Hi, our window fitters and bathroom installers keep asking for something that takes the hand work out of stiff sealant and adhesive. They all carry a cordless drill, so I want a cartridge gun that fits on that drill and is driven by it. It has to take the ordinary rigid 310 ml cartridge: 50 mm across, 216 mm long, 45.9 mm bore, 15 mm spout, 187 mm of piston travel. Cold adhesive needs 2.5 kN on the piston. A full cartridge should be empty in 40 seconds or less with the drill in low gear, about 400 rpm. When the trigger is released, the pressure mustn't push the plunger back.

It must suit whatever drill the customer owns. Assume a 10 mm chuck that wants 20 mm to grip, a body that stands up to 40 mm above the chuck's axis, and a handle up to 50 mm wide just above the battery. These drills give 10 Nm or more, and people will keep the trigger pulled on an empty or blocked cartridge, or at the end of the return. Nothing may break then, and the user mustn't have to fight a gun that tries to spin. Reckon on ten cartridges a day, in short runs, on dusty sites.

Without drill and cartridge it should weigh under 1 kg, and it should stow in a 400 mm tool bag. We plan 20,000 a year. It will sell for about 80 euros, so it has to leave the factory at 25 or less. How it's made, and by whom, is up to you.

## Design

## Two load cases: pressing and stalling

The piston needs 2.5 kN. I size the drive for 2.94 kN for some margin. Emptying 187 mm in 40 s at 400 rpm takes 0.7 mm per turn of the drill. I choose 1 mm, which takes 28 s.

The stall is the harder case. If 2.94 kN takes about 1.8 Nm at the drill, 10 Nm would give some 16 kN. Something has to let go long before that.

## A screw that holds its own pressure

A rack with a small pinion, 17 teeth of module 1.25, moves 67 mm per turn. It would need a reduction of about 67 to 1, and a brake to hold the pressure. A Tr10 x 2 screw does both jobs. Its lead angle is 4 degrees (2 mm over 28.3 mm of pitch circumference), against a friction angle of about 8.5 with grease.

The nut turns in place and the rod slides through it, kept from turning by two flats 7 mm apart. The nut needs 2,940 N x 4.5 mm x tan 12.5° = 2.9 Nm. Geared 2 to 1, that is 1.5 Nm at the drill, or an estimated 1.8 Nm with the other losses.

The flats leave about 200 mm² of flank in the nut, so the thread bears 15 MPa. That calls for bronze on steel with grease, and suits short runs only.

## Getting the rod past the drill

To load a cartridge, the rod must come back 200 mm or more behind the gearbox. In line with the chuck it would run into the drill, so it has to pass above.

A pinion of 18 teeth meshing directly with a wheel of 36 puts the rod 33.75 mm above the chuck's axis, too low for a 40 mm body. Two larger gears could reach higher, but at 56 mm the wheel would be 75 mm across. An idler of 18 teeth gives 56.25 mm and keeps the wheel at 45 mm on its pitch circle. Nut and drill then turn the same way, so the thread is left-handed to make a clockwise drill press forward.

## A steel loop round a plastic body

A moulded trough could carry the thrust itself. But a half tube has its section below the line of thrust, about 17 mm for this size. At 2.5 kN that is 42 Nm of bending, and about 90 MPa along the edges of a 1.8 mm wall. Glass-filled nylon would creep at that, and a stall would break it.

So two steel tie rods run level with the plunger, 31 mm to each side. The cartridge presses on the front ring, which a 5 mm steel plate backs. The nut presses through a 51102 thrust bearing on a steel rod guide, whose beams reach out to 24.5 mm on a 4 mm rear plate. The plate's lever to the tie rods is then only 6.5 mm. At the rod hole it sees 1,470 N x 6.5 mm / 21.3 mm³ = 450 MPa, so both plates are hardened C45. The tie rods carry 73 MPa in their threads. Cradle and gear housing carry none of this thrust, and can be PA6-GF30.

## A slender rod, and both ends of its stroke

Fully out, 232 mm of rod stands ahead of its front guide. With both ends pinned it would buckle at about 5.5 kN. Guides on each side of the nut, 41 mm apart over their ends, hold one end straight and raise that to an estimated 9 kN.

Without a cartridge the head can arrive 4.5 mm off centre. Its 34.5 mm nose finds a 44 mm cone in the front ring from 4.75 mm off. On the return, the head's hub meets a tube on the bearing wall.

## When the trigger stays pulled

The drill's own clutch can't be relied on, since the user may not set it. Inside the gearbox, four disc springs press a V-notch in the pinion on a cross pin with about 104 N. I expect it to ride over at about 1.65 Nm in either direction, which limits the thrust to between 2.6 and 3.7 kN, depending on friction. I estimate that the frame yields at 7 kN.

The cartridge sets this limit. With 190 N the clutch would slip at 4 to 5.6 kN, and 5,600 N / 1,655 mm² = 3.4 MPa would put about 38 MPa on the 2.05 mm wall of a blocked cartridge, while polyethylene yields at about 25. So it may slip at 3.7 kN at most (5.6 kN x 25 / 38). The springs press harder as the pinion backs out 0.19 mm to the notch's edge: 138 N there, against 209 N for the stronger setting, which is the ratio needed. Each is pressed by only 0.11 mm, and their heights vary by nearly as much, so they are sorted and combined in fours. The gap between pinion and collar, 4.16 mm as drawn, matters as well: 0.1 mm less would raise the 138 N to 154 N and let the clutch slip at up to 4.1 kN, and 0.1 mm more would let it slip from 2.3 kN. So the gap is measured on each shaft with its pin and pinion, and gets a four that presses with 104 N in it.

## Keeping the gun from spinning

The drill's torque has to return to its handle. A fixed bracket would suit only one shape of drill and make the gun about 560 mm long. A hinged brace finds the handle and folds forward. Its fork narrows from about 60 mm to 38 mm, so that handles of different widths lodge in it, and a hook-and-loop strap closes it. Three disc springs press the hinge together with about 600 N, so that it stays where it is put.

## Processes for 20,000 a year at 25 euros

- **Mouldings.** Six pieces are injection moulded in PA6-GF30, with 0.75 to 1 degree of draft on most walls. The cradle's tie rod channels open upward and downward by turns, which saves two core pins 242 mm long. The tail cap is TPE.
- **Plates.** Blanked from strip and hardened. The rear plate's holes are pierced. The front plate's ears leave only 3.3 mm beside their holes at 5 mm of thickness, so those are drilled.
- **Rod guide.** Metal injection moulded, since journal, beams and flatted hole would take several machining set-ups.
- **Turned pieces.** Nut, gears and rod are turned from bar, then hobbed or milled. The input shaft is headed first, to save metal.
- **Tie rods.** Cut from wire, with rolled threads.
- **Bought.** Thrust bearing, bushes, spring pin, disc springs, screws, bolt, washers and nuts.

## Order of assembly

1. Press the rear bush and idler pin into the housing, then lay in the rod guide, the bearing's housing washer and its balls.
2. Press the shaft washer on the nut alone, so that no force goes through the balls. Add the wheel, wind in the rod, and fit this group.
3. Fit the input shaft with its clutch, then the idler. Press the front bush and the nut's bush into the bearing wall, and close with it and two screws.
4. Screw on the plunger head. Slide on the rear plate and push on the tail cap.
5. Add cradle, front ring, front plate and tie rods, and tighten the cap nuts to 0.5 Nm.
6. Bolt on the brace, then thread and sew the strap.

## Check against the brief

- **Cartridge: met, narrowly.** The bay is 51 mm wide and 225.5 mm long; swinging one in takes no more than its diagonal, √(216² + 50²) = 222 mm. The 42 mm head enters the 45.9 mm bore, and the stroke is 229.5 mm.
- **2.5 kN: to be tested.** The drive is sized for 2.94 kN, but the clutch, kept weak for blocked cartridges, may slip from about 2.6 kN with a greased thread. With a dry one it may slip earlier, so a greasing interval has to be set.
- **40 s: met,** 28 s at 400 rpm.
- **No push-back: met** by the lead angle, 4 degrees against 8.5, or against about 6 if the friction coefficient is only 0.1.
- **Stall: to be tested,** as the clutch's torque depends on friction. The hardest pressed places at 3.7 kN are both plates and the rod guide, at an estimated 530 to 600 MPa, and, with no cartridge, the head on the ring's cone, where about 80 mm² sees 46 MPa. At the end of the return the head screw takes an estimated 1.3 to 2 kN, and yields at 5.6 (8.78 mm² x 640 MPa). A blocked cartridge has no margin: 3,700 N / 1,655 mm² = 2.2 MPa, which puts about 25 MPa on its 2.05 mm wall, and polyethylene yields at about 25. At the low end of its spread the clutch slips at 2.6 kN (4 kN x 25 / 38), hardly above the 2.5 needed, so blocked cartridges pressed until they fail, and trials with cold adhesive, must show whether both limits hold. The spread itself must also narrow before release, through a clutch or thread whose friction varies less.
- **Chuck: met,** with 23 mm of hexagon. That is 2 mm short of the standard for quick-change holders, which may not latch.
- **Drill body: met.** There are 48 mm under the rear plate, and about 49 mm under the tail when it droops in its guides.
- **Handle: met** for width, as the fork takes 50 mm.
- **Spinning: to be tested.** The clutch limits the torque to about 1.65 Nm, but the brace's reach and the hinge's grip have to be tried on a range of drills.
- **Ten cartridges a day: to be tested,** because of the nut's 15 MPa. If it wears too fast, the nut must be made longer.
- **Dust: to be tested.** The gears are enclosed, but the rod's thread is open and nothing is sealed. Should grit get into the nut, the rod needs a wiper at the bearing wall and another at the rear plate, as its tail is bare during loading.
- **Mass: met by estimate,** 750 g within a tenth; to be weighed.
- **Tool bag: met,** 327 mm with the plunger forward and the brace folded.
- **25 euros: not costed.** The straight-pull cradle, the moulded rod guide and the standard bought parts serve it, but pieces, tools and assembly still have to be priced at 20,000 a year.

Three drawbacks remain, the first and last still open. Tightening the tie rods bows the cradle by about 1 mm, and its creep under this lasting load must be worked out. The head rocks by an estimated 4 mm when it is right out with no cartridge to guide it. And during loading, the rod's tail reaches nearly 250 mm back over the drill, hence its soft cap. Whether that is enough to protect the user must be tried; if not, the tail needs a guard.

design.py (build123d, millimetres) builds the pieces and their assembly, and ends with product, the parts list, where each made piece names the folder of its shop programs. Its other words: bodies: what moves as one, the first standing still; joins: how the copies of a body hold; joints: a tree, each at 0 in the pose drawn; holds_by: the pair that keeps a setting, or hand, or load; lifted: off the floor for this move; flexible: thin and springy; stops: copies that meet at the end of a range; couples: gears, screws, belts and cables; order: each copy with the way it comes from, and how far; show: about six seconds of the product at work; stands: false if it is held, hung or bolted down; in_place: wound, tied or threaded where it sits; yearly: how many are made in a year; spec: the ratings, loads, sizes and flows of such a product; lead: screwed in along its way; tolerances: datums, sizes and fits that matter, by piece. Part 1 of 2:

FILE: design.py
"""Drill-driven gun for 310 ml sealant cartridges.

Gun pieces: Z runs rearward along the plunger rod from the gearbox seam, Y is up.
Brace pieces: the hinge is the origin and the Y axis, the legs run toward -X.
"""
from math import acos, asin, atan2, cos, degrees, hypot, pi, radians, sin, sqrt, tan

from build123d import *


WALL = 2
DRAFT = 1
FINE_DRAFT = 0.75  # ribs, bores and the brace
PLAY = 0.2  # moulded running fits

# Cradle: takes a 310 ml cartridge, 50 x 216
BAY_R, TROUGH_R, LIP_H, CRADLE_L = 25.5, 27.3, 7.5, 242
TIE_X, TIE_D, TIE_WIRE, TIE_HOLE = 31, 6, 5.3, 6.4
TIE_THREAD, TIE_IN_NUT = 12, 5.5  # the cap nuts keep 3.4 of thread in hand for the frame's length
SLEEVE_R, COLLARS = 5, [(12.5, 18), (13.5, 7)]  # diameter and length
WINDOWS = [(-250, -230), (-154, -112), (-35, -19)]
SHUT_OFF = 5  # slant of the windows' ends
GUSSET_H = 61
SCALLOPS = [(-47, -12), (-42, -28.5), (-29, -48), (-16, -59)]  # finger rests, as (Z, Y)

# Front ring and plates
RING_R, RING_L, HOOP_L, NOZZLE_D, LUG_R = 28, 10, 13, 40, 6.5
RING_WALL, RING_CONE = 4.5, 2  # the cone centres the head when it is run to the end without a cartridge
CREST_H, CREST_RIB_ANGLE, CREST_RIB_W, CREST_RIB_L = 29.5, 15, 2.5, 7.5
FRONT_PLATE_T, FRONT_PLATE_OD, FRONT_PLATE_ID, PLATE_SUNK = 5, 50, 38, 1.5  # it lies in a recess of the ring
PLATE_T, PLATE_H = 4, 16  # the rear plate is 2 higher than its pad, for a web of one thickness round the holes
RING_Z = -CRADLE_L - RING_L

# Gear housing
CASE_R, CASE_L, CASE_H, CASE_LEAN = 28, 32, 72.5, 11
PAD_H, PAD_Z = 14, 35
TAB_L = 6  # ribs that carry the cradle's lips on to the hood
REBATE, GATE_FLAT_Y = 1.1, 26.2  # for the bearing wall
FLOOR_Z = CASE_L - 2.5
SCREW_X, SCREW_Y, SCREW_BOSS_R, SCREW_L, SCREW_PILOT = 14.5, -69, 4, 16, 3
SPOUT_D, SPOUT_Z = 12, 36.5  # round the input shaft
HINGE_Y, HINGE_Z, HINGE_HOLE = -83, 16, 6.2
CHEEK_X, CHEEK_T, CHEEK_R, CHEEK_LEAD = 13, 4, 9, 0.8
SPACER_R = 5.5  # tube between the cheeks

# Gears: pinion, idler and wheel give 2 to 1
MODULE, PINION_TEETH, WHEEL_TEETH, BACKLASH = 1.25, 18, 36, 0.12
GEAR_Z, GEAR_W, PINION_W, PINION_BORE, IDLER_CHAMFER = 9.5, 6.5, 7, 10, 0.4
WHEEL_AF, WHEEL_WEB, WHEEL_RECESS = 15, 3, 36
WHEEL_HOLES, WHEEL_HOLE_D, WHEEL_HOLE_R = 12, 5, 14.5
IDLER_Y = -MODULE * (WHEEL_TEETH + PINION_TEETH) / 2
INPUT_Y = IDLER_Y - MODULE * PINION_TEETH
END_PLAY = 0.3
IDLER_BUSH = (6, 10.03, 10)  # the bore as it closes when pressed in; its ends locate the idler
IDLER_BUSH_Z = GEAR_Z + (GEAR_W - IDLER_BUSH[2]) / 2
PIN_D, PIN_L, PIN_Z, PIN_LEAD = IDLER_BUSH[0] - 0.05, 22, 2.5, 0.5
BUSH_TIGHT, PIN_TIGHT = 0.08, 0.06  # moulded seats of bushes and pin, which are also shut in endways
FRONT_BUSH, REAR_BUSH, NUT_BUSH = (6, 10, 6, 14, 2), (8, 12, 8, 16, 2), (14, 16, 8, 22, 1)  # bore, outside, length, flange, its thickness
BEARING_ID, BEARING_OD, BEARING_H, BALL_D, BALLS = 15, 28, 9, 4.762, 12  # thrust bearing 51102
BALL_TRACK = (BEARING_ID + BEARING_OD) / 4
BEARING_Z, SHOULDER_D = 15, 23
SEAT_Z = BEARING_Z + BEARING_H

# Slip clutch: disc springs press a V-notch of the pinion on a cross pin with 104 N; it rides over at about 1.65 Nm, either way
DOG_D, DOG_L, NOTCH_DEPTH = 3, 16, 1.25
DOG_Z = GEAR_Z + NOTCH_DEPTH - DOG_D / sqrt(2)
CLUTCH_DISC, CLUTCH_DISCS = (10.2, 20, 0.5, 1.04), 4  # bore, outside, thickness, height as pressed from 1.15
CLUTCH_Z = GEAR_Z + PINION_W
COLLAR_D, COLLAR_Z = 13, CLUTCH_Z + CLUTCH_DISCS * CLUTCH_DISC[3]

# Plunger rod and nut: Tr10 x 2, 7H/7e to ISO 2904, left-handed so that a clockwise drill dispenses
ROD_D, ROD_ROOT, LEAD, FLANK, THREAD_TIP = 10, 7.5, 2, 15, 0.65
ROD_L, ROD_AF, ROD_CHAMFER = 290, 7, 1.3
ROD_TAP, ROD_TAP_L, ROD_DRILL, ROD_DRILL_L = 4, 13, 3.3, 16  # for the head screw
NUT_MINOR, NUT_MAJOR, NUT_FRONT, NUT_REAR = 8, 10.5, -2, 24.5
NUT_NOSE_D, NUT_SEAT_D, NUT_TAIL_D, NUT_TAIL_Z = 13.9, 15.01, 13.35, 20
NUT_AF, NUT_CORNERS_D, NUT_LEAD_IN = 14.95, 17, 0.5
NUT_MOUTH = 10.8  # countersinks, so that the thread ends in no feather edge
STOP_D, STOP_L = 21, 6  # tube on the bearing wall that ends the return
STEADY_D, STEADY_L, STEADY_LEAD = 10.3, 3, 0.3  # its end wall is the rod's front guide

# Rod guide
GUIDE_L, GUIDE_H, GUIDE_AF, GUIDE_D = 49, 11, 7.15, 10.4
GUIDE_TIP, GUIDE_FLANGE_T, GUIDE_DRAFT, GUIDE_LEAD = 3.5, 2.5, 0.5, 0.5
SPIGOT_D, SPIGOT_L, JOURNAL_D = 15.8, 3.2, 13.5

# Plunger head and tail cap
HEAD_D, HEAD_T, HEAD_L, HUB_D, HEAD_RIBS, HEAD_RIB_T = 42, 4, 14, 29, 6, 2.5
SOCKET_L, HEAD_FLOOR, HEAD_WASHER = 4, 4, (4.3, 12, 1.6)
NOSE_D, NOSE_L = 34.5, 2  # leads the head into the ring's cone from anywhere in the bay
HEAD_Z = -206  # the hub's rear face
ROD_Z = HEAD_Z - SOCKET_L + HEAD_WASHER[2]
HEAD_SCREW_Z = HEAD_Z - SOCKET_L - HEAD_FLOOR - HEAD_WASHER[2]
CAP_D, CAP_AF, CAP_L = 14, 11, 16
CAP_GRIP, CAP_TIGHT = 11, 0.4  # it swells into the thread
FORWARD = HEAD_Z - HEAD_L - (RING_Z + RING_WALL - RING_CONE)
BACK = -STOP_L - HEAD_Z

# Input shaft: hexagon and groove to ISO 1173 E 6.3
SHANK_AF, SHANK_L, SHANK_CHAMFER = 6.35, 23, 1
GROOVE_D, GROOVE_R, GROOVE_AT = 4.7, 2.5, 9.5
SHAFT_FRONT, SHAFT_FIT, SEAT_D = 0.5, 0.08, 9.9
SEAT_FRONT, COLLAR_END = FRONT_BUSH[2] + END_PLAY, COLLAR_Z + 1
SHAFT_END = SPOUT_Z + SHANK_L

# Brace
DEPTH, RIB = 18, 1.6
TOP = DEPTH / 2
EYE_R, EYE_OUT, LEG_IN, LEG_OUT = 9.5, 25, 19, 24.5
BAR_1, BAR_2 = (-50, -60), (-121, -131)  # crossbars
WAIST_X, FORK_X, FORK_OUT, FORK_IN, WINDOW_Y = -96, -117, 47, 31, 22
FORK_SPLAY, REST_SPLAY, BAY_PITCH, BAYS = 1.5, 3.5, 24, 3
FORK_FLOOR, HORN_IN = -2, 33.5
KNEE_X, HORN_ANGLE, HORN_W, HORN_L, HORN_WALL = -230, 62, 25, 82.5, 2.5
REST_H, REST_T, REST_LEAN, REST_DRAFT = 10, 2, 3, 4  # the lips that bear on the drill's grip
REST_L, BUMP_W, BUMP_L, RAMP_L = BAYS * BAY_PITCH, 12, 13, 30
STRAP_W, STRAP_T, STRAP_R, STRAP_Y, STRAP_AT, STRAP_TAIL = 20, 1.5, HORN_W / 2, 51, 58, 35
SLOT_Y, SLOT_W = 40.5, 6  # for the strap, in each fork end
LOOP_R, LOOP_ANGLE, STITCH_L = 3, 12, 30  # the strap's sewn eye
BOLT_L, BOLT_THREAD, HINGE_WASHER = 65, 18, (6.4, 18, 1.6)
HINGE_DISC, HINGE_DISCS = (6.2, 12.5, 0.7, 0.8), 3  # each pressed from 1
OPEN = 18
FOLD, UNFOLD = -35.5, 167

DOWN = (Align.CENTER, Align.CENTER, Align.MAX)
UP = (Align.CENTER, Align.CENTER, Align.MIN)
TIES = [(-TIE_X, 0), (TIE_X, 0)]
SCREWS = [(-SCREW_X, SCREW_Y), (SCREW_X, SCREW_Y)]
HORN = Plane((KNEE_X, 0, TOP), x_dir=(0, 1, 0), z_dir=(-cos(radians(HORN_ANGLE)), 0, -sin(radians(HORN_ANGLE))))
REST = Location((BAR_2[1], FORK_IN, TOP), (0, 0, -REST_SPLAY))


def rearward(z):
    return Plane.XY.offset(z)


def forward(z):
    return Plane((0, 0, z), x_dir=(-1, 0, 0), z_dir=(0, 0, -1))


def downward(z):
    return Plane((0, 0, z), x_dir=(1, 0, 0), z_dir=(0, 0, -1))


SIDE = Plane((0, 0, 0), x_dir=(0, 0, 1), z_dir=(-1, 0, 0))  # sketches in (Z, Y)


def both_sides(points):
    """An outline that is symmetric about the sketch's Y axis, from its right half."""
    return [*((-x, y) for x, y in points[::-1]), *points]


def both_legs(points):
    """An outline that is symmetric about the sketch's X axis, from its upper half."""
    return [*points, *((x, -y) for x, y in points[::-1])]


def outline(points, mode=Mode.ADD):
    """A polygon that faces along the sketch's normal, whichever way its points run."""
    area = sum(a[0] * b[1] - b[0] * a[1] for a, b in zip(points, [*points[1:], points[0]]))
    return Polygon(*(points if area > 0 else points[::-1]), align=None, mode=mode)


def post(plane, places, d, length, taper=DRAFT, mode=Mode.ADD):
    """Round bosses, or cored holes, that narrow away from the plane."""
    with BuildSketch(plane) as rounds:
        with Locations(*places):
            Circle(d / 2)
    extrude(rounds.sketch, length, taper=taper, mode=mode)


def bore(plane, places, d, length, taper=0):
    post(plane, places, d, length, taper, Mode.SUBTRACT)


def case_x(y, inset=0):
    """Half the width of the gear housing at height y."""
    return (CASE_R - inset + y * sin(radians(CASE_LEAN))) / cos(radians(CASE_LEAN))


def case_outline(inset=0):
    r, bottom = CASE_R - inset, inset - CASE_H
    shoulder = -r * sin(radians(CASE_LEAN))
    with BuildSketch() as shape:
        with BuildLine():
            ThreePointArc((case_x(shoulder, inset), shoulder), (0, r), (-case_x(shoulder, inset), shoulder))
            Polyline(both_sides([(case_x(bottom, inset), bottom), (case_x(shoulder, inset), shoulder)]))
        make_face()
    return shape.sketch


def cheek_outline():
    with BuildSketch() as shape:
        with BuildLine():
            root = 1 - CASE_H
            reach = hypot(HINGE_Z - WALL, -CASE_H - HINGE_Y)
            angle = degrees(atan2(-CASE_H - HINGE_Y, HINGE_Z - WALL) - acos(CHEEK_R / reach))
            nose = CenterArc((HINGE_Z, HINGE_Y), CHEEK_R, 180 - angle, 180 + 2 * angle)
            Polyline(nose @ 1, (FLOOR_Z, -CASE_H), (FLOOR_Z, root), (WALL, root), (WALL, -CASE_H), nose @ 0)
        make_face()
    return shape.sketch


def make_gear_housing():
    gear_rear, idler_rear = COLLAR_END + END_PLAY, IDLER_BUSH_Z + IDLER_BUSH[2] + END_PLAY
    with BuildPart() as housing:
        extrude(case_outline(), CASE_L, taper=DRAFT)
        fillet(housing.edges().group_by(Axis.Z)[-1], 1.5)
        with BuildSketch():  # tie rod tubes, and the pad under the rear plate
            SlotCenterToCenter(2 * TIE_X, PAD_H)
        extrude(amount=PAD_Z, taper=FINE_DRAFT)
        with BuildSketch():  # ribs in line with the cradle's lips
            with Locations((0, LIP_H - WALL / 2)):
                Rectangle(2 * CASE_R, WALL)
        extrude(amount=TAB_L, taper=3)
        with BuildSketch(SIDE):  # hinge lug
            add(cheek_outline())
        extrude(amount=CHEEK_X - CHEEK_LEAD, both=True)
        for way in (-1, 1):  # its chamfers lead it in between the eyes of the brace
            lead = SIDE.offset(way * (CHEEK_X - CHEEK_LEAD)) * cheek_outline()
            extrude(lead, way * CHEEK_LEAD, taper=30)
        for plane, depth in ((rearward(0), HINGE_Z), (forward(CASE_L), CASE_L - HINGE_Z)):  # cored out between two cheeks
            with BuildSketch(plane):
                with Locations((0, -CASE_H)):
                    Rectangle(2 * (CHEEK_X - CHEEK_T) + 0.6, 30, align=(Align.CENTER, Align.MAX))
            extrude(amount=depth, taper=DRAFT, mode=Mode.SUBTRACT)
        with BuildSketch(SIDE):  # a tube round the bolt, on a web, carries the hinge's clamping force
            with Locations((HINGE_Z, HINGE_Y)):
                Circle(SPACER_R)
                Rectangle(WALL, 1 - CASE_H - HINGE_Y, align=(Align.CENTER, Align.MIN))
        extrude(amount=CHEEK_X - 1, both=True)
        post(rearward(WALL), SCREWS, 2 * SCREW_BOSS_R, CASE_L - WALL, FINE_DRAFT)
        bore(SIDE.offset(-CHEEK_X), [(HINGE_Z, HINGE_Y)], HINGE_HOLE, 2 * CHEEK_X)
        extrude(case_outline(WALL), FLOOR_Z, taper=DRAFT, mode=Mode.SUBTRACT)
        extrude(case_outline(REBATE), WALL, mode=Mode.SUBTRACT)
        post(forward(FLOOR_Z), SCREWS, 2 * SCREW_BOSS_R - 0.8, FLOOR_Z - WALL, 0.6)
        bore(rearward(0), SCREWS, 2 * SCREW_BOSS_R + PLAY, WALL)
        bore(rearward(WALL), SCREWS, SCREW_PILOT, SCREW_L, 0.6)
        bore(forward(CASE_L), SCREWS, 3.5, FLOOR_Z - SCREW_L - 2, DRAFT)
        post(rearward(CASE_L), [(0, INPUT_Y)], SPOUT_D, SPOUT_Z - CASE_L)
        # A ring centres the rod guide, and a window through floor and pad keys it
        post(forward(FLOOR_Z), [(0, 0)], SHOULDER_D + 2 * WALL, FLOOR_Z - SEAT_Z - 0.5)
        bore(rearward(SEAT_Z), [(0, 0)], SHOULDER_D + PLAY / 2, GUIDE_FLANGE_T + 0.5)
        bore(rearward(SEAT_Z), [(0, 0)], SHOULDER_D - 1, FLOOR_Z - SEAT_Z, DRAFT)
        with BuildSketch(rearward(SEAT_Z)):
            RectangleRounded(GUIDE_L + 0.8, GUIDE_H + PLAY, 1)
        extrude(amount=PAD_Z - SEAT_Z, taper=GUIDE_DRAFT, mode=Mode.SUBTRACT)
        # Bosses for the idler pin and the rear bush
        post(forward(FLOOR_Z), [(0, IDLER_Y)], PIN_D + 2 * WALL + 1, FLOOR_Z - idler_rear)
        bore(rearward(idler_rear), [(0, IDLER_Y)], PIN_D - PIN_TIGHT, PIN_Z + PIN_L - idler_rear)
        bore(rearward(idler_rear), [(0, IDLER_Y)], PIN_D - 1, FLOOR_Z - idler_rear, DRAFT)
        post(forward(FLOOR_Z), [(0, INPUT_Y)], REAR_BUSH[1] + 2 * WALL, FLOOR_Z - gear_rear - REAR_BUSH[4])
        bore(rearward(gear_rear), [(0, INPUT_Y)], REAR_BUSH[1] - BUSH_TIGHT, REAR_BUSH[2] + PLAY)
        bore(forward(SPOUT_Z), [(0, INPUT_Y)], REAR_BUSH[0] + 0.8, SPOUT_Z - FLOOR_Z, DRAFT)
        bore(rearward(0), TIES, TIE_HOLE + 0.7, PAD_Z, FINE_DRAFT)  # narrowest at the rear, where they centre the plate
    return housing.part


def make_bearing_wall():
    """Closes the gearbox, carries the front journals and steadies the rod ahead of the nut"""
    idler_front, nut_flange = IDLER_BUSH_Z - END_PLAY, GEAR_Z - END_PLAY - NUT_BUSH[4]
    with BuildPart() as wall:
        with BuildSketch():
            add(case_outline(REBATE + PLAY / 2))
            with Locations(*SCREWS):
                Circle(SCREW_BOSS_R)
            split(bisect_by=Plane.XZ.offset(-GATE_FLAT_Y))  # a flat keeps the gate off the register
        extrude(amount=WALL)
        post(rearward(WALL), [(0, 0)], STOP_D, nut_flange - WALL)
        post(forward(0), [(0, 0)], STOP_D, STOP_L)
        bore(forward(nut_flange), [(0, 0)], NUT_BUSH[1] - BUSH_TIGHT, nut_flange)
        bore(forward(nut_flange), [(0, 0)], NUT_BUSH[1] + 0.6, 1, 20)  # lead-in
        bore(forward(0), [(0, 0)], NUT_BUSH[1] - 0.4, STOP_L - STEADY_L, DRAFT)
        bore(rearward(-STOP_L), [(0, 0)], STEADY_D, STEADY_L)
        chamfer(wall.edges(Select.LAST).filter_by(GeomType.CIRCLE), STEADY_LEAD)  # lead-ins for the thread's crests
        post(rearward(WALL), [(0, IDLER_Y)], PIN_D + 2 * WALL, idler_front - WALL)
        bore(forward(idler_front), [(0, IDLER_Y)], PIN_D + 0.1, idler_front - WALL)
        bore(forward(idler_front), [(0, IDLER_Y)], PIN_D + 0.7, 0.5, 35)  # lead-in
        post(rearward(WALL), [(0, INPUT_Y)], FRONT_BUSH[1] + 2 * WALL, FRONT_BUSH[2] - FRONT_BUSH[4] - WALL)
        bore(rearward(0), [(0, INPUT_Y)], FRONT_BUSH[1] - BUSH_TIGHT, FRONT_BUSH[2])
        bore(rearward(0), SCREWS, 3.9, WALL)
    return wall.part


def gusset_outline():
    with BuildSketch() as shape:
        with BuildLine():
            SagittaArc(SCALLOPS[0], SCALLOPS[1], 1)
            SagittaArc(SCALLOPS[1], SCALLOPS[2], 3)
            Polyline(SCALLOPS[2], SCALLOPS[3], (0, -GUSSET_H), (40, -GUSSET_H), (40, 10), (SCALLOPS[0][0] - 1, 10), SCALLOPS[0])
        make_face()
    return shape.sketch


def cradle_room():
    """The bay and the hollow of the gusset, running on past the cradle's ends."""
    lean = 2 * LIP_H * tan(radians(DRAFT))
    with BuildPart() as room:
        with BuildSketch(rearward(-100)):
            outline(both_sides([(case_x(-GUSSET_H, WALL), -GUSSET_H), (case_x(-20, WALL), -20), (case_x(-20, WALL) + 1.1, 0)]))
        extrude(amount=140)
        with BuildSketch(SIDE):
            add(gusset_outline())
            offset(amount=-WALL, kind=Kind.INTERSECTION)
        extrude(amount=CASE_R, both=True, mode=Mode.INTERSECT)
        with BuildSketch(rearward(-CRADLE_L - 40)):
            with BuildLine():
                ThreePointArc((-BAY_R, 0), (0, -BAY_R), (BAY_R, 0))
                Polyline((BAY_R, 0), (BAY_R + lean, 2 * LIP_H), (-BAY_R - lean, 2 * LIP_H), (-BAY_R, 0))
            make_face()
        extrude(amount=CRADLE_L + 80)
    return room.part


def sleeve_zones():
    """Where the sleeves are open upward; between these zones they are open downward."""
    lean = 10 * tan(radians(SHUT_OFF))
    with BuildPart() as zones:
        with BuildSketch(SIDE):
            for a, b in WINDOWS:
                outline([(a + lean, -10), (b - lean, -10), (b + lean, 10), (a - lean, 10)])
        extrude(amount=2 * TIE_X, both=True)
    return zones.part


def sleeve_cores(way):
    """The tie rods' channels, open upward (1) or downward (-1)."""
    r = TIE_HOLE / 2
    mouth = r + 8 * tan(radians(2))
    with BuildPart() as cores:
        with BuildSketch(rearward(-CRADLE_L - 5)):
            for x, _ in TIES:
                with BuildLine():
                    ThreePointArc((x - r, 0), (x, -way * r), (x + r, 0))
                    Polyline((x + r, 0), (x + mouth, way * 8), (x - mouth, way * 8), (x - r, 0))
                make_face()
        extrude(amount=CRADLE_L + 10, dir=(0, 0, 1))
        add(sleeve_zones(), mode=Mode.INTERSECT if way > 0 else Mode.SUBTRACT)
    return cores.part


def make_cradle():
    with BuildPart() as cradle:
        with BuildSketch(forward(0)):  # gusset
            outline(both_sides([(case_x(-GUSSET_H), -GUSSET_H), (case_x(-8), -8), (TROUGH_R - 0.3, 0)]))
        extrude(amount=60)
        with BuildSketch(SIDE):
            add(gusset_outline())
        extrude(amount=CASE_R, both=True, mode=Mode.INTERSECT)
        with BuildSketch(rearward(-CRADLE_L)):  # trough, lips and sleeves
            lip = TROUGH_R - LIP_H * tan(radians(DRAFT))
            with BuildLine():
                ThreePointArc((-TROUGH_R, 0), (0, -TROUGH_R), (TROUGH_R, 0))
                Polyline((TROUGH_R, 0), (lip, LIP_H), (-lip, LIP_H), (-TROUGH_R, 0))
            make_face()
            with Locations(*TIES):
                Circle(SLEEVE_R)
        extrude(amount=CRADLE_L)
        for d, length in COLLARS:
            post(forward(0), TIES, d, length, 0)
        add(cradle_room(), mode=Mode.SUBTRACT)
        add(sleeve_cores(1), mode=Mode.SUBTRACT)
        add(sleeve_cores(-1), mode=Mode.SUBTRACT)
    return cradle.part


def plate_recess():
    """Centres the front plate, and runs out over both lugs"""
    with BuildPart() as recess:
        with BuildSketch():
            Circle(FRONT_PLATE_OD / 2 + 0.3)
            Rectangle(6 * TIE_X, 2 * LUG_R + 8)
        extrude(amount=PLATE_SUNK, taper=4)
    return recess.part

def make_front_ring():
    with BuildPart() as ring:
        with BuildSketch():
            Circle(RING_R)
            SlotCenterToCenter(2 * TIE_X, 2 * LUG_R)
        extrude(amount=RING_L, taper=DRAFT)
        with BuildSketch(rearward(RING_L)):  # the hoop reaches on over the cradle's lips
            Circle(RING_R - RING_L * tan(radians(DRAFT)))
            split(bisect_by=Plane.XZ.offset(-LIP_H - PLAY), keep=Keep.BOTTOM)
        extrude(amount=HOOP_L - RING_L, taper=DRAFT)
        with BuildSketch():  # crest, with three grip ribs behind it
            with Locations((0, CREST_H - 24)):
                Circle(24)
        extrude(amount=RIB, taper=3)
        for angle in (-CREST_RIB_ANGLE, 0, CREST_RIB_ANGLE):
            with BuildSketch(Plane.XY.rotated((0, 0, angle)).offset(1)):
                with Locations((0, CREST_H - 0.5)):
                    Rectangle(CREST_RIB_W, 3, align=(Align.CENTER, Align.MAX))
            extrude(amount=CREST_RIB_L - 1, taper=2)
        add(plate_recess(), mode=Mode.SUBTRACT)
        bore(forward(HOOP_L), [(0, 0)], 2 * BAY_R + 0.3, HOOP_L - RING_WALL, DRAFT)
        bore(rearward(0), [(0, 0)], NOZZLE_D, RING_WALL)
        bore(forward(RING_WALL), [(0, 0)], NOZZLE_D + 2 * RING_CONE, RING_CONE, 45)
        bore(forward(RING_L), TIES, TIE_HOLE + 0.3, RING_L, FINE_DRAFT)
    return ring.part

def front_plate_outline():
    with BuildSketch() as shape:
        Circle(FRONT_PLATE_OD / 2)
        SlotCenterToCenter(2 * TIE_X, 2 * LUG_R)
        fillet(vertices().filter_by(lambda v: abs(v.X) < TIE_X - 1 and abs(v.Y) > 1), 6)
    return shape.sketch


def make_front_plate():
    """Backs the front ring."""
    with BuildPart() as plate:
        with BuildSketch():
            add(front_plate_outline())
            Circle(FRONT_PLATE_ID / 2, mode=Mode.SUBTRACT)
            with Locations(*TIES):
                Circle(TIE_HOLE / 2, mode=Mode.SUBTRACT)
        extrude(amount=FRONT_PLATE_T)
    return plate.part


def flatted(d, across):
    with BuildSketch() as shape:
        Circle(d / 2)
        Rectangle(2 * d, across, mode=Mode.INTERSECT)
    return shape.sketch


def rod_hole():
    """The rod passes clear through the rear plate."""
    with BuildSketch() as shape:
        add(flatted(ROD_D + 1, ROD_AF + 1))
        fillet(vertices(), 1)
    return shape.sketch


def make_rear_plate():
    with BuildPart() as plate:
        with BuildSketch():
            SlotCenterToCenter(2 * TIE_X, PLATE_H)
            add(rod_hole(), mode=Mode.SUBTRACT)
            with Locations(*TIES):
                Circle(TIE_HOLE / 2, mode=Mode.SUBTRACT)
        extrude(amount=PLATE_T)
    return plate.part


def guide_profile():
    """The front edge of the guide's beams, as (X, Z)."""
    return both_sides([(SHOULDER_D / 2 + 0.5, SEAT_Z), (GUIDE_L / 2, PAD_Z - GUIDE_TIP)])


def make_rod_guide():
    """Seats the thrust bearing and the nut's tail. The rod's flats slide between its two beams, which carry the thrust to the ends of the rear plate"""
    floor = NUT_REAR + 0.5
    with BuildPart() as guide:
        with BuildSketch(rearward(SEAT_Z)):
            RectangleRounded(GUIDE_L, GUIDE_H, 0.8)
            with GridLocations(GUIDE_L + GUIDE_D + 3, 0, 2, 1):
                RectangleRounded(GUIDE_L, GUIDE_AF - 0.3, 1.5, mode=Mode.SUBTRACT)
        extrude(amount=PAD_Z - SEAT_Z, taper=GUIDE_DRAFT)
        with BuildSketch(Plane.XZ):
            outline([*guide_profile(), (GUIDE_L / 2, PAD_Z), (-GUIDE_L / 2, PAD_Z)])
        extrude(amount=GUIDE_H, both=True, mode=Mode.INTERSECT)
        post(rearward(SEAT_Z), [(0, 0)], SHOULDER_D, GUIDE_FLANGE_T, 0)
        post(forward(SEAT_Z), [(0, 0)], SPIGOT_D, SPIGOT_L, 0)  # centres the bearing's housing washer
        bore(forward(floor), [(0, 0)], JOURNAL_D, floor - SEAT_Z + SPIGOT_L)
        chamfer(guide.edges().group_by(Axis.Z)[0], 0.3)
        with BuildSketch(rearward(floor)):
            add(flatted(GUIDE_D, GUIDE_AF))
        extrude(amount=PAD_Z - floor, mode=Mode.SUBTRACT)
        mouths = guide.edges(Select.LAST).filter_by(Axis.Z, reverse=True).filter_by(lambda e: hypot(e.center().X, e.center().Y) < GUIDE_D / 2 + 0.1)
        chamfer(mouths, GUIDE_LEAD)  # lead-ins for the thread's crests
    return guide.part


TIE_FRONT, TIE_REAR = RING_Z + PLATE_SUNK - FRONT_PLATE_T, PAD_Z + PLATE_T  # where the cap nuts seat
TIE_L = TIE_REAR - TIE_FRONT + 2 * TIE_IN_NUT


def make_tie_rod():
    with BuildPart() as rod:
        Cylinder(TIE_WIRE / 2, TIE_L, align=UP)
        with Locations((0, 0, 0), (0, 0, TIE_L - TIE_THREAD)):  # rolled M6 threads
            Cylinder(TIE_D / 2, TIE_THREAD, align=UP)
        rims = rod.edges().filter_by(GeomType.CIRCLE).group_by(Axis.Z)
        chamfer(rims[0] + rims[-1], 0.5)
    return rod.part


def thread_groove(floor_r, mouth_r, width, turn=1.0):
    """One left-handed turn of a trapezoidal groove, which starts on +X at z = 0."""
    mouth = width / 2 + abs(mouth_r - floor_r) * tan(radians(FLANK))
    with BuildPart() as groove:
        with BuildLine():
            Helix(LEAD, turn * LEAD, floor_r, lefthand=True)
        with BuildSketch(Plane.XZ):
            outline(both_legs([(floor_r, width / 2), (mouth_r, mouth)]))
        sweep(is_frenet=True)
    return groove.part


def make_plunger_rod():
    groove = thread_groove(ROD_ROOT / 2, ROD_D / 2 + 0.2, THREAD_TIP, 0.95)
    with BuildPart() as rod:
        Cylinder(ROD_D / 2, ROD_L, align=UP)
        chamfer(rod.edges().filter_by(GeomType.CIRCLE), ROD_CHAMFER)
        Box(2 * ROD_D, ROD_AF, ROD_L, align=UP, mode=Mode.INTERSECT)
        bore(rearward(0), [(0, 0)], ROD_TAP, ROD_TAP_L)
        bore(rearward(0), [(0, 0)], ROD_DRILL, ROD_DRILL_L)
        with Locations(*(Location((0, 0, (i - 0.75) * LEAD), (0, 0, -99)) for i in range(ROD_L // LEAD + 1))):
            add(groove, mode=Mode.SUBTRACT)
    return rod.part


def make_drive_nut():
    """Carries the wheel on a hexagon and the thrust on a collar"""
    groove = thread_groove(NUT_MAJOR / 2, NUT_MINOR / 2 - 0.2, THREAD_TIP)
    first = NUT_FRONT - LEAD - (NUT_FRONT - ROD_Z - 0.75 * LEAD) % LEAD  # in step with the rod
    with BuildPart() as nut:
        post(rearward(GEAR_Z), [(0, 0)], NUT_CORNERS_D, WHEEL_WEB, 0)
        chamfer(nut.edges().sort_by(Axis.Z)[0], NUT_LEAD_IN)
        with BuildSketch(rearward(GEAR_Z)):
            RegularPolygon(NUT_AF / 2, 6, major_radius=False)
        extrude(amount=WHEEL_WEB, mode=Mode.INTERSECT)
        post(rearward(NUT_FRONT), [(0, 0)], NUT_NOSE_D, GEAR_Z - NUT_FRONT, 0)
        post(forward(BEARING_Z), [(0, 0)], SHOULDER_D, BEARING_Z - GEAR_Z - WHEEL_WEB, 0)
        post(rearward(BEARING_Z), [(0, 0)], NUT_SEAT_D, NUT_TAIL_Z - BEARING_Z, 0)
        post(rearward(NUT_TAIL_Z), [(0, 0)], NUT_TAIL_D, NUT_REAR - NUT_TAIL_Z, 0)
        rims = nut.edges().filter_by(GeomType.CIRCLE).group_by(Axis.Z)
        chamfer([*rims[0], rims[-2].sort_by(SortBy.RADIUS)[-1], *rims[-1]], 0.4)
        bore(rearward(NUT_FRONT), [(0, 0)], NUT_MINOR, NUT_REAR - NUT_FRONT)
        chamfer(nut.edges(Select.LAST).filter_by(GeomType.CIRCLE), (NUT_MOUTH - NUT_MINOR) / 2)
        for i in range(int((NUT_REAR - first) / LEAD) + 2):
            with Locations(Location((0, 0, first + i * LEAD), (0, 0, -99))):
                add(groove, mode=Mode.SUBTRACT)
    return nut.part


def gear_outline(teeth):
    """Involute teeth of 20 degrees; one points along +X."""
    pitch = MODULE * teeth / 2
    base, root, tip = pitch * cos(radians(20)), pitch - 1.25 * MODULE, pitch + MODULE

    def flank(r, side):
        pressure = acos(min(base / r, 1))
        half = (pi * MODULE - BACKLASH) / (4 * pitch) + tan(radians(20)) - radians(20) - tan(pressure) + pressure
        return Vector(r, 0).rotate(Axis.Z, degrees(side * half))

    with BuildLine() as tooth:
        for side in (-1, 1):
            Spline([flank(base + (tip - base) * t, side) for t in (0, 0.15, 0.4, 0.7, 1)])
            Line(flank(root, side), flank(base, side))
        RadiusArc(flank(tip, -1), flank(tip, 1), -tip)
        RadiusArc(flank(root, 1), flank(root, -1).rotate(Axis.Z, 360 / teeth), -root)
    return Face(Wire([edge.rotate(Axis.Z, 360 * k / teeth) for k in range(teeth) for edge in tooth.edges()]))


def make_pinion():
    """Turns and slides on the input shaft, and is driven by the cross pin in its notch"""
    with BuildPart() as pinion:
        extrude(gear_outline(PINION_TEETH), PINION_W, dir=(0, 0, 1))
        bore(rearward(0), [(0, 0)], PINION_BORE, PINION_W)
        with BuildSketch(Plane.XZ):  # the notch runs out through a tooth gap on each side
            Rectangle(NOTCH_DEPTH * sqrt(2), NOTCH_DEPTH * sqrt(2), rotation=45)
        extrude(amount=MODULE * PINION_TEETH, both=True, mode=Mode.SUBTRACT)
    return pinion.part


def make_idler():
    """Runs on its bush between pinion and wheel"""
    with BuildPart() as idler:
        extrude(gear_outline(PINION_TEETH), GEAR_W, dir=(0, 0, 1))
        bore(rearward(0), [(0, 0)], PINION_BORE, GEAR_W)
        chamfer(idler.edges().filter_by(GeomType.CIRCLE).filter_by(lambda e: e.is_closed), IDLER_CHAMFER)
    return idler.part


def make_idler_pin():
    """Hardened, and ground to run in the idler's bush"""
    with BuildPart() as pin:
        Cylinder(PIN_D / 2, PIN_L, align=UP)
        chamfer(pin.edges().filter_by(GeomType.CIRCLE), PIN_LEAD)
    return pin.part


def make_wheel():
    """Turns the drive nut by its hexagon; the nut's collar lies in its recess"""
    with BuildPart() as wheel:
        extrude(gear_outline(WHEEL_TEETH), GEAR_W, dir=(0, 0, 1))
        bore(rearward(WHEEL_WEB), [(0, 0)], WHEEL_RECESS, GEAR_W - WHEEL_WEB)
        fillet(wheel.edges().group_by(Axis.Z)[1].filter_by(GeomType.CIRCLE), 0.4)
        with BuildSketch():
            RegularPolygon(WHEEL_AF / 2, 6, major_radius=False)
            with PolarLocations(WHEEL_HOLE_R, WHEEL_HOLES):
                Circle(WHEEL_HOLE_D / 2)
        extrude(amount=WHEEL_WEB, mode=Mode.SUBTRACT)
    return wheel.part


def make_input_shaft():
    with BuildPart() as shaft:
        post(rearward(SPOUT_Z), [(0, 0)], 2 * SHANK_AF / sqrt(3) + 0.1, SHANK_L, 0)
        chamfer(shaft.edges().sort_by(Axis.Z)[-1], SHANK_CHAMFER + 0.05)
        with BuildSketch(rearward(SPOUT_Z)):
            RegularPolygon(SHANK_AF / 2, 6, major_radius=False)
        extrude(amount=SHANK_L, mode=Mode.INTERSECT)
        with Locations((0, 0, SHAFT_END - GROOVE_AT)):
            Torus(GROOVE_D / 2 + GROOVE_R, GROOVE_R, mode=Mode.SUBTRACT)
        # Journals, the clutch's seat, its collar and the hole for its cross pin
        post(rearward(SHAFT_FRONT), [(0, 0)], FRONT_BUSH[0] - SHAFT_FIT, SEAT_FRONT - SHAFT_FRONT, 0)
        post(rearward(SEAT_FRONT), [(0, 0)], SEAT_D, COLLAR_Z - SEAT_FRONT, 0)
        post(rearward(COLLAR_Z), [(0, 0)], COLLAR_D, COLLAR_END - COLLAR_Z, 0)
        post(forward(SPOUT_Z), [(0, 0)], REAR_BUSH[0] - SHAFT_FIT, SPOUT_Z - COLLAR_END, 0)
        chamfer(shaft.edges().sort_by(Axis.Z)[0], 0.4)
        bore(Plane.XZ.offset(-SEAT_D), [(0, DOG_Z)], DOG_D, 2 * SEAT_D)
    return shaft.part


def make_plunger_head():
    """Its rear face is z = 0."""
    floor, length = SOCKET_L + HEAD_FLOOR, HEAD_L + NOSE_L
    with BuildPart() as head:
        with BuildSketch(Plane.XZ):  # disc; its nose leads it into the cartridge, and its chamfer seats in the ring
            rim = HEAD_D / 2
            outline([(0, -length), (NOSE_D / 2, -length), (rim - 1.1, -HEAD_L), (rim - 0.1, 1 - HEAD_L), (rim, HEAD_T - HEAD_L), (0, HEAD_T - HEAD_L)])
        revolve(axis=Axis.Z)
        post(rearward(HEAD_T - HEAD_L), [(0, 0)], HUB_D, HEAD_L - HEAD_T)
        fillet(head.edges().sort_by(Axis.Z)[-1], 0.8)
        with BuildSketch(*(Plane.XZ.rotated((0, 0, 30 + 360 * i / HEAD_RIBS)) for i in range(HEAD_RIBS))):
            outline([(HUB_D / 2 - 1, -1), (HUB_D / 2 - 1, HEAD_T - HEAD_L), (rim - 1, HEAD_T - HEAD_L), (rim - 1.2, HEAD_T - HEAD_L + 1.5), (HUB_D / 2, -1)])
        extrude(amount=HEAD_RIB_T / 2, both=True)
        for r, depth in ((NOSE_D / 2 - WALL, NOSE_L), (HUB_D / 2 - WALL + 0.3, length - 3)):  # stepped pockets in the front face
            with BuildSketch(rearward(-length)):
                Circle(r)
                Circle(HEAD_WASHER[1] / 2 + 3, mode=Mode.SUBTRACT)
                with PolarLocations(NOSE_D / 4, HEAD_RIBS, 30):
                    Rectangle(NOSE_D / 2, HEAD_RIB_T, mode=Mode.SUBTRACT)
            extrude(amount=depth, taper=DRAFT, mode=Mode.SUBTRACT)
        with BuildSketch(rearward(-length)):  # notches in the rim
            with PolarLocations(HEAD_D / 2, 4, 30):
                Rectangle(8, 10)
        extrude(amount=NOSE_L + 1.5, taper=DRAFT, mode=Mode.SUBTRACT)
        bore(forward(0), [(0, 0)], HEAD_WASHER[1] + 0.4, SOCKET_L, DRAFT)
        bore(rearward(-length), [(0, 0)], HEAD_WASHER[1] + 0.6, length - floor, DRAFT)
        bore(rearward(-floor), [(0, 0)], ROD_TAP + 0.3, HEAD_FLOOR)
    return head.part


def make_tail_cap():
    """Its mouth is z = 0."""
    with BuildPart() as cap:
        Cylinder(CAP_D / 2, CAP_L, align=UP)
        fillet(cap.edges().sort_by(Axis.Z)[-1], CAP_D / 2 - 1)
        with BuildSketch():
            Rectangle(2 * CAP_D, CAP_AF)
        extrude(amount=CAP_L, taper=DRAFT, mode=Mode.INTERSECT)
        extrude(flatted(ROD_D - CAP_TIGHT, ROD_AF - CAP_TIGHT), CAP_GRIP, mode=Mode.SUBTRACT)
    return cap.part


def horn(along, across):
    """A point (X, Z) of a bent fork end: along it from the knee, and across it from its front face."""
    a = radians(HORN_ANGLE)
    return KNEE_X - along * cos(a) + across * sin(a), TOP - along * sin(a) - across * cos(a)


def horn_at(z, across):
    return horn((horn(0, across)[1] - z) / sin(radians(HORN_ANGLE)), across)


def fork_out(x):
    return FORK_OUT + (FORK_X - x) * tan(radians(FORK_SPLAY))


FAR_X, LOW_Z = -290, -80  # beyond the fork's ends


def drafted(shape):
    """A plan of the brace as a prism that has its drawn size at the top, and grows downward."""
    with BuildPart() as prism:
        with BuildSketch(rearward(LOW_Z)):
            add(shape)
        extrude(amount=TOP - LOW_Z)
        draft(prism.faces().filter_by(lambda f: abs(f.normal_at().Z) < 0.5), rearward(TOP), FINE_DRAFT)
    return prism.part


def brace_plan():
    knee = BAR_2[1] - BAYS * BAY_PITCH - 1
    with BuildSketch() as plan:
        with BuildLine():
            inner = (knee, FORK_IN + (BAR_2[1] - knee) * tan(radians(REST_SPLAY)))
            outer = FilletPolyline((0, LEG_OUT), (WAIST_X, LEG_OUT), (FORK_X, FORK_OUT), (FAR_X, fork_out(FAR_X)), radius=18)
            Polyline(outer @ 1, (FAR_X, HORN_IN), (knee, HORN_IN), inner, (BAR_2[1], FORK_IN), (BAR_2[1], 0))
            Polyline((BAR_1[0], 0), (BAR_1[0], LEG_IN), (0, LEG_IN), outer @ 0)
            mirror(about=Plane.XZ)
        make_face()
    return plan.sketch


def brace_window():
    with BuildSketch() as window:
        outline(both_legs([(BAR_1[1], LEG_IN - 1), (WAIST_X, WINDOW_Y), (BAR_2[0], WINDOW_Y)]))
        fillet(vertices().filter_by(lambda v: abs(v.X - WAIST_X) > 1), 5)
    return window.sketch


def brace_underside():
    """All that lies under the brace: the fork's legs and their bent ends are open toward the drill."""
    with BuildPart() as under:
        with BuildSketch(Plane.XZ):
            outline([(BAR_2[1], LOW_Z), (BAR_2[1], -TOP - 1), (BAR_2[1] - 2, FORK_FLOOR), horn_at(FORK_FLOOR, HORN_WALL), horn_at(LOW_Z, HORN_WALL)])
        extrude(amount=2 * FORK_OUT, both=True)
        with BuildSketch(mode=Mode.PRIVATE) as between:
            outline(both_legs([(x, fork_out(x) - HORN_WALL + 0.3) for x in (FORK_X, FAR_X)]))
        add(drafted(between.sketch), mode=Mode.INTERSECT)
        with BuildSketch(Plane.XZ):
            with BuildLine():
                tip = horn(HORN_L, 0)
                FilletPolyline((0, -TOP), horn_at(-TOP, HORN_W), horn(HORN_L, HORN_W), tip, radius=7)
                Polyline(tip, (FAR_X - 40, tip[1]), (FAR_X - 40, LOW_Z - 40), (60, LOW_Z - 40), (60, 0), (EYE_R - 1, 0), (0, -TOP))
            make_face()
        extrude(amount=2 * FORK_OUT, both=True)
    return under.part


def brace_pockets():
    knee = BAR_2[1] - BAYS * BAY_PITCH
    with BuildSketch() as pockets:
        add(offset(brace_plan(), -RIB, kind=Kind.INTERSECTION, mode=Mode.PRIVATE))
        add(offset(brace_window(), RIB, kind=Kind.INTERSECTION, mode=Mode.PRIVATE), mode=Mode.SUBTRACT)
        with Locations(*((x, 0) for x in (-26, BAR_1[0] - RIB / 2, *(BAR_2[1] - i * BAY_PITCH for i in range(BAYS + 1))))):
            Rectangle(RIB + 0.1, 4 * FORK_OUT, mode=Mode.SUBTRACT)
        Rectangle(2 * -FAR_X, RIB, mode=Mode.SUBTRACT)
        Rectangle(2 * EYE_R + 1, 2 * EYE_OUT, mode=Mode.SUBTRACT)
        outline(both_legs([(WAIST_X + 22, FORK_OUT), (WAIST_X, FORK_OUT)]), Mode.SUBTRACT)  # where two walls run into one
        outline(both_legs([(WAIST_X, WINDOW_Y + RIB + 0.1), (BAR_2[1], WINDOW_Y + RIB + 0.1)]), Mode.SUBTRACT)
        for side in (-1, 1):
            outline([(x, side * y) for x, y in ((BAR_2[0] - RIB, RIB / 2), (BAR_2[0] - RIB, WINDOW_Y), (BAR_2[1] + RIB, WINDOW_Y), (BAR_2[1] + RIB, RIB / 2))])
        outline(both_legs([(KNEE_X - 1, 2 * FORK_OUT), (FAR_X, 2 * FORK_OUT)]), Mode.SUBTRACT)
        middle = (HORN_IN + fork_out(KNEE_X)) / 2
        with Locations(*(Location(((knee + KNEE_X) / 2, side * middle), turn) for side in (-1, 1) for turn in (-28, 28))):
            Rectangle(knee - KNEE_X + 3, RIB - 0.2, mode=Mode.SUBTRACT)
    return pockets.sketch


def eye_cores():
    with BuildPart() as cores:
        with BuildSketch(Plane.XZ.offset(-EYE_OUT)):  # a groove under the bolt's head
            Circle(7.5)
            Circle(5.8, mode=Mode.SUBTRACT)
        extrude(amount=EYE_OUT - CHEEK_X - 3, taper=FINE_DRAFT)
        with BuildSketch(Plane.XZ.offset(-EYE_OUT)):  # square for the neck of a DIN 603 bolt
            Rectangle(6.5, 6.5)
        extrude(amount=EYE_OUT - CHEEK_X, taper=FINE_DRAFT)
    return cores.part


def strap_slot():
    """Through the front wall of the far fork end, beside the bar that the strap is sewn round"""
    start, z = horn(STRAP_AT - 0.5, HORN_WALL)
    with BuildPart() as slot:
        with BuildSketch(downward(z + 10)):
            with Locations((start + 0.2, -SLOT_Y + 0.3)):
                Rectangle(STRAP_W, SLOT_W + 0.6, align=(Align.MAX, Align.MAX))
        extrude(amount=2 * STRAP_W, taper=FINE_DRAFT)
        split(bisect_by=HORN.offset(STRAP_AT + STRAP_W + 0.5), keep=Keep.BOTTOM)
    return slot.part


def rest_length():
    """The space behind the drafted tip of a grip rest."""
    lean = tan(radians(REST_DRAFT))
    with BuildPart() as space:
        with BuildSketch(Plane.XZ):
            outline([(REST_L, REST_H), (REST_H * lean - REST_L, REST_H), (-DEPTH * lean - REST_L, -DEPTH), (REST_L, -DEPTH)])
        extrude(amount=2 * FORK_OUT, both=True)
    return space.part


def grip_rest():
    """The lip on the far leg that bears on the drill. The origin is on the top edge of the leg's inner wall."""
    inner, floor = -REST_LEAN - REST_T, FORK_FLOOR - TOP
    with BuildPart() as rest:
        with BuildSketch(Plane.YZ.offset(0.5)):
            outline([(RIB / 2, floor), (RIB / 2, 0), (0.3, 0), (-REST_LEAN, REST_H), (inner, REST_H), (0.3 - REST_T, 0), (-0.3, floor)])
        extrude(amount=-REST_L - WALL, dir=(1, 0, 0))
        add(rest_length(), mode=Mode.INTERSECT)
        with BuildSketch(downward(REST_H)):  # ramp that narrows the throat of the fork
            outline([(1, REST_LEAN + 0.5), (1, BUMP_W), (-BUMP_L, BUMP_W), (-RAMP_L, REST_LEAN + 0.5)])
        extrude(amount=REST_T, taper=DRAFT)
        with BuildSketch(downward(REST_H)):  # and its skirt
            outline([(1, BUMP_W), (-BUMP_L, BUMP_W), (-BUMP_L, BUMP_W - REST_T), (1, BUMP_W - REST_T)])
        extrude(amount=REST_H, taper=DRAFT)
    return rest.part

def rest_end():
    """The crossbar's front wall, which rises to close the end of the far grip rest."""
    x, throat, top = BAR_2[1], FORK_IN - BUMP_W - 0.3, TOP + REST_H
    with BuildPart() as wall:
        with BuildSketch(Plane.XZ):
            outline([(x - 0.3, -TOP), (x + 1, -TOP), (x + RIB, TOP), (x + RIB - 0.2, top), (x - 0.9, top)])
        extrude(amount=FORK_OUT, dir=(0, 1, 0))
        with BuildSketch(Plane.YZ):
            outline([(0, -TOP), (FORK_IN + 0.5, -TOP), (FORK_IN + 0.5, TOP), (FORK_IN - REST_LEAN + 0.2, top), (throat, top), (throat - 0.2, TOP), (0, TOP)])
        extrude(amount=-FAR_X, dir=(-1, 0, 0), mode=Mode.INTERSECT)
    return wall.part

def make_brace():
    with BuildPart() as brace:
        add(drafted(brace_plan()))
        with BuildSketch(Plane.XZ):
            outline([(EYE_R, LOW_Z), horn_at(LOW_Z, 0), (KNEE_X, TOP), (EYE_R, TOP)])
            fillet(vertices().sort_by_distance((KNEE_X, TOP))[0], 22)
        extrude(amount=2 * FORK_OUT, both=True, mode=Mode.INTERSECT)
        with BuildSketch(downward(TOP)):
            add(brace_window())
        extrude(amount=DEPTH + 1, taper=FINE_DRAFT, mode=Mode.SUBTRACT)
        add(brace_underside(), mode=Mode.SUBTRACT)
        for pocket in brace_pockets().faces():
            floor = FORK_FLOOR if pocket.center().X < BAR_2[1] else -TOP
            with BuildSketch(downward(TOP)):
                add(pocket)
            extrude(amount=TOP - floor - 2, taper=FINE_DRAFT, mode=Mode.SUBTRACT)
        split(bisect_by=Plane.XZ, keep=Keep.BOTTOM)
        with BuildSketch(Plane.XZ.offset(-WINDOW_Y)):  # buttress behind the grip rest
            outline([(WAIST_X + 2, TOP), (BAR_2[1], TOP), (BAR_2[1], TOP + REST_H - 0.5)])
        extrude(amount=RIB, dir=(0, 1, 0))
        with BuildSketch(Plane.XZ.offset(-CHEEK_X)):  # hinge eye
            Circle(EYE_R)
            outline([(0, 0), (-EYE_R + 0.1, 2), (-EYE_R - 0.3, -TOP), (0, -TOP)])
        extrude(amount=EYE_OUT - CHEEK_X, dir=(0, 1, 0))
        with BuildSketch(rearward(-TOP)):  # web that meets the screw boss when the brace is swung right back
            outline([(-EYE_R, CHEEK_X + 0.5), (-20, CHEEK_X + 0.5), (-26, LEG_IN + 1), (-EYE_R, LEG_IN + 1)])
        extrude(amount=4)
        add(eye_cores(), mode=Mode.SUBTRACT)
        add(REST * grip_rest())
        add(rest_end())
        add(strap_slot(), mode=Mode.SUBTRACT)
        mirror(about=Plane.XZ)
    return brace.part


def strap_runs():
    """The strap from its sewn end, as (straight, bend, inner radius): through the slot, once round the fork, and on over itself."""
    lap, a = STRAP_T + 0.05, radians(LOOP_ANGLE)
    rise = (LOOP_R + STRAP_T / 2) * (1 + cos(a)) - lap - (STRAP_R + STRAP_T / 2) * (1 - cos(a))
    return [(STITCH_L, LOOP_ANGLE, STRAP_R), (rise / sin(a), -180 - LOOP_ANGLE, LOOP_R), (SLOT_Y + STRAP_Y, -180, STRAP_R),
            (2 * STRAP_Y, -180, STRAP_R + lap / 2), (2 * STRAP_Y, -180, STRAP_R + lap), (STRAP_TAIL, 0, 0)]


def strap_start():
    """The middle of the sewn end, which lies on the inside of the strap's first run."""
    return SLOT_Y - STITCH_L - (STRAP_R + LOOP_R + STRAP_T) * sin(radians(LOOP_ANGLE)) - strap_runs()[1][0] * cos(radians(LOOP_ANGLE)), STRAP_T / 2 + 0.05


def make_strap():
    with BuildPart() as strap:
        with BuildLine():
            place, heading = Vector(strap_start()), Vector(1, 0)
            for straight, bend, radius in strap_runs():
                place = Line(place, place + heading * straight) @ 1
                if bend:
                    arc = JernArc(place, heading, radius + STRAP_T / 2, bend)
                    place, heading = arc @ 1, arc % 1
        with BuildSketch(Plane.YZ.offset(strap_start()[0])):
            with Locations((strap_start()[1], STRAP_W / 2)):
                Rectangle(STRAP_T, STRAP_W)
        sweep()
    return strap.part


# Bought parts


def make_washer(inside, outside, thickness):
    with BuildPart() as washer:
        Cylinder(outside / 2, thickness, align=UP)
        Hole(inside / 2)
    return washer.part


def make_flanged_bush(inside, outside, length, flange, flange_t):
    """The flange stands on z = 0."""
    with BuildPart() as bush:
        Cylinder(flange / 2, flange_t, align=UP)
        Cylinder(outside / 2, length - flange_t, align=DOWN)
        Hole(inside / 2)
    return bush.part


def make_race(inside, outside):
    with BuildPart() as race:
        add(make_washer(inside, outside, (BEARING_H - 0.55 * BALL_D) / 2))
        with Locations((0, 0, BEARING_H / 2 + 0.02 * BALL_D - 0.02)):
            Torus(BALL_TRACK, 0.52 * BALL_D, mode=Mode.SUBTRACT)
    return race.part


def make_balls():
    with BuildPart() as balls:
        Cylinder(BALL_TRACK + 0.58 * BALL_D, 0.35 * BALL_D)
        Hole(BALL_TRACK - 0.58 * BALL_D)
        with PolarLocations(BALL_TRACK, BALLS):
            Sphere(BALL_D / 2)
    return balls.part


def make_spring_pin(d, length):
    """To ISO 8752, as fitted; its slot faces -Y."""
    wall = d / 5
    with BuildPart() as pin:
        Cylinder(d / 2, length, align=DOWN)
        chamfer(pin.edges().filter_by(GeomType.CIRCLE), wall, wall / 2)
        Hole(d / 2 - wall)
        Box(0.12 * d, d, length, align=(Align.CENTER, Align.MAX, Align.MAX), mode=Mode.SUBTRACT)
    return pin.part


def make_screw(d, length, head_d, head_h):
    with BuildPart() as screw:
        Cylinder(head_d / 2, head_h, align=UP)
        fillet(screw.edges().sort_by(Axis.Z)[-1], head_h / 2)
        Cylinder(d / 2, length, align=DOWN)
        with BuildSketch(downward(head_h)):
            Rectangle(d, d / 4)
            Rectangle(d / 4, d)
        extrude(amount=head_h / 2, mode=Mode.SUBTRACT)
    return screw.part


def make_cap_screw(d, length, head_d, key):
    with BuildPart() as screw:
        Cylinder(head_d / 2, d, align=UP)
        chamfer(screw.edges().sort_by(Axis.Z)[-1], d / 10)
        Cylinder(d / 2, length, align=DOWN)
        with BuildSketch(downward(d)):
            RegularPolygon(key / 2, 6, major_radius=False)
        extrude(amount=0.55 * d, mode=Mode.SUBTRACT)
    return screw.part


def make_nut(hex_h, crown_d, height, crown_r, thread_l):
    """An M6 nut with a dome or a locking ring on it."""
    with BuildPart() as nut:
        Cylinder(5.8, hex_h, align=UP)
        chamfer(nut.edges().filter_by(GeomType.CIRCLE), 0.7)
        with BuildSketch():
            RegularPolygon(5, 6, major_radius=False)
        extrude(amount=hex_h, mode=Mode.INTERSECT)
        Cylinder(crown_d / 2, height, align=UP)
        fillet(nut.edges().sort_by(Axis.Z)[-1], crown_r)
        Cylinder(TIE_D / 2, thread_l, align=UP, mode=Mode.SUBTRACT)
    return nut.part


def make_hinge_bolt():
    head_d, head_h = 16, 3.5
    dome = (head_d**2 / 4 + head_h**2) / (2 * head_h)
    with BuildPart() as bolt:
        with Locations((0, 0, head_h - dome)):
            Sphere(dome)
        split(bisect_by=Plane.XY, keep=Keep.TOP)
        Box(6, 6, 4, align=DOWN)
        Cylinder(5.35 / 2, BOLT_L - BOLT_THREAD, align=DOWN)
        with Locations((0, 0, BOLT_THREAD - BOLT_L)):
            Cylinder(3, BOLT_THREAD, align=DOWN)
        chamfer(bolt.edges().sort_by(Axis.Z)[0], 0.6)
    return bolt.part


def make_disc_spring(inside, outside, thickness, height):
    with BuildPart() as disc:
        with BuildSketch(Plane.XZ):
            outline([(outside / 2, 0), (outside / 2, thickness), (inside / 2, height), (inside / 2, height - thickness)])
        revolve(axis=Axis.Z)
    return disc.part


def stack(count, height):
    """Places for disc springs in series; the last has its inner edge on top."""
    return [Pos(0, 0, i * height) if (count - i) % 2 else Pos(0, 0, (i + 1) * height) * FLIP for i in range(count)]


FOOT = horn(STRAP_AT + STRAP_W, HORN_W + 2 * STRAP_T + 0.05)
TILT = degrees(atan2(-FOOT[1], -FOOT[0]) - asin(EYE_R / hypot(*FOOT)))
BRACE = Pos(0, 0, EYE_R) * Rot(0, TILT, 0)
GUN = BRACE * Rot(0, OPEN, 0) * Plane.YZ.location * Pos(0, -HINGE_Y, -HINGE_Z)
FLIP = Rot(0, 180, 0)
BOLT = BRACE * Rot(-90, 0, 0)  # Z runs along the hinge bolt, away from its head
INPUT = GUN * Pos(0, INPUT_Y, 0) * Rot(0, 0, 180 / PINION_TEETH)
HINGE_DISC_Z = EYE_OUT + HINGE_WASHER[2]

if __name__ == "__main__":
    tie_rod, head_washer = make_tie_rod(), make_washer(*HEAD_WASHER)
    clutch_disc, hinge_disc = make_disc_spring(*CLUTCH_DISC), make_disc_spring(*HINGE_DISC)
    cap_nut, case_screw = make_nut(4.8, 9.5, 12, 4.5, 7.2), make_screw(3.5, SCREW_L, 6.6, 2.9)
    assembly = Compound(children=[
        GUN * make_gear_housing(),  # Gear housing-1
        GUN * make_bearing_wall(),  # Bearing wall-1
        GUN * make_cradle(),  # Cradle-1
        GUN * Pos(0, 0, RING_Z) * make_front_ring(),  # Front ring-1
        GUN * Pos(0, 0, TIE_FRONT) * make_front_plate(),  # Front plate-1
        GUN * Pos(0, 0, PAD_Z) * make_rear_plate(),  # Rear plate-1
        *[GUN * Pos(x, y, TIE_FRONT - TIE_IN_NUT) * tie_rod for x, y in TIES],  # Tie rod
        *[GUN * Pos(x, y, z) * turn * cap_nut for z, turn in ((TIE_FRONT, FLIP), (TIE_REAR, Rot())) for x, y in TIES],  # Cap nut, thread lock
        *[GUN * Pos(x, y, 0) * FLIP * case_screw for x, y in SCREWS],  # Housing screw
        INPUT * make_input_shaft(),  # Input shaft-1
        INPUT * Pos(0, 0, GEAR_Z) * make_pinion(),  # Pinion-1
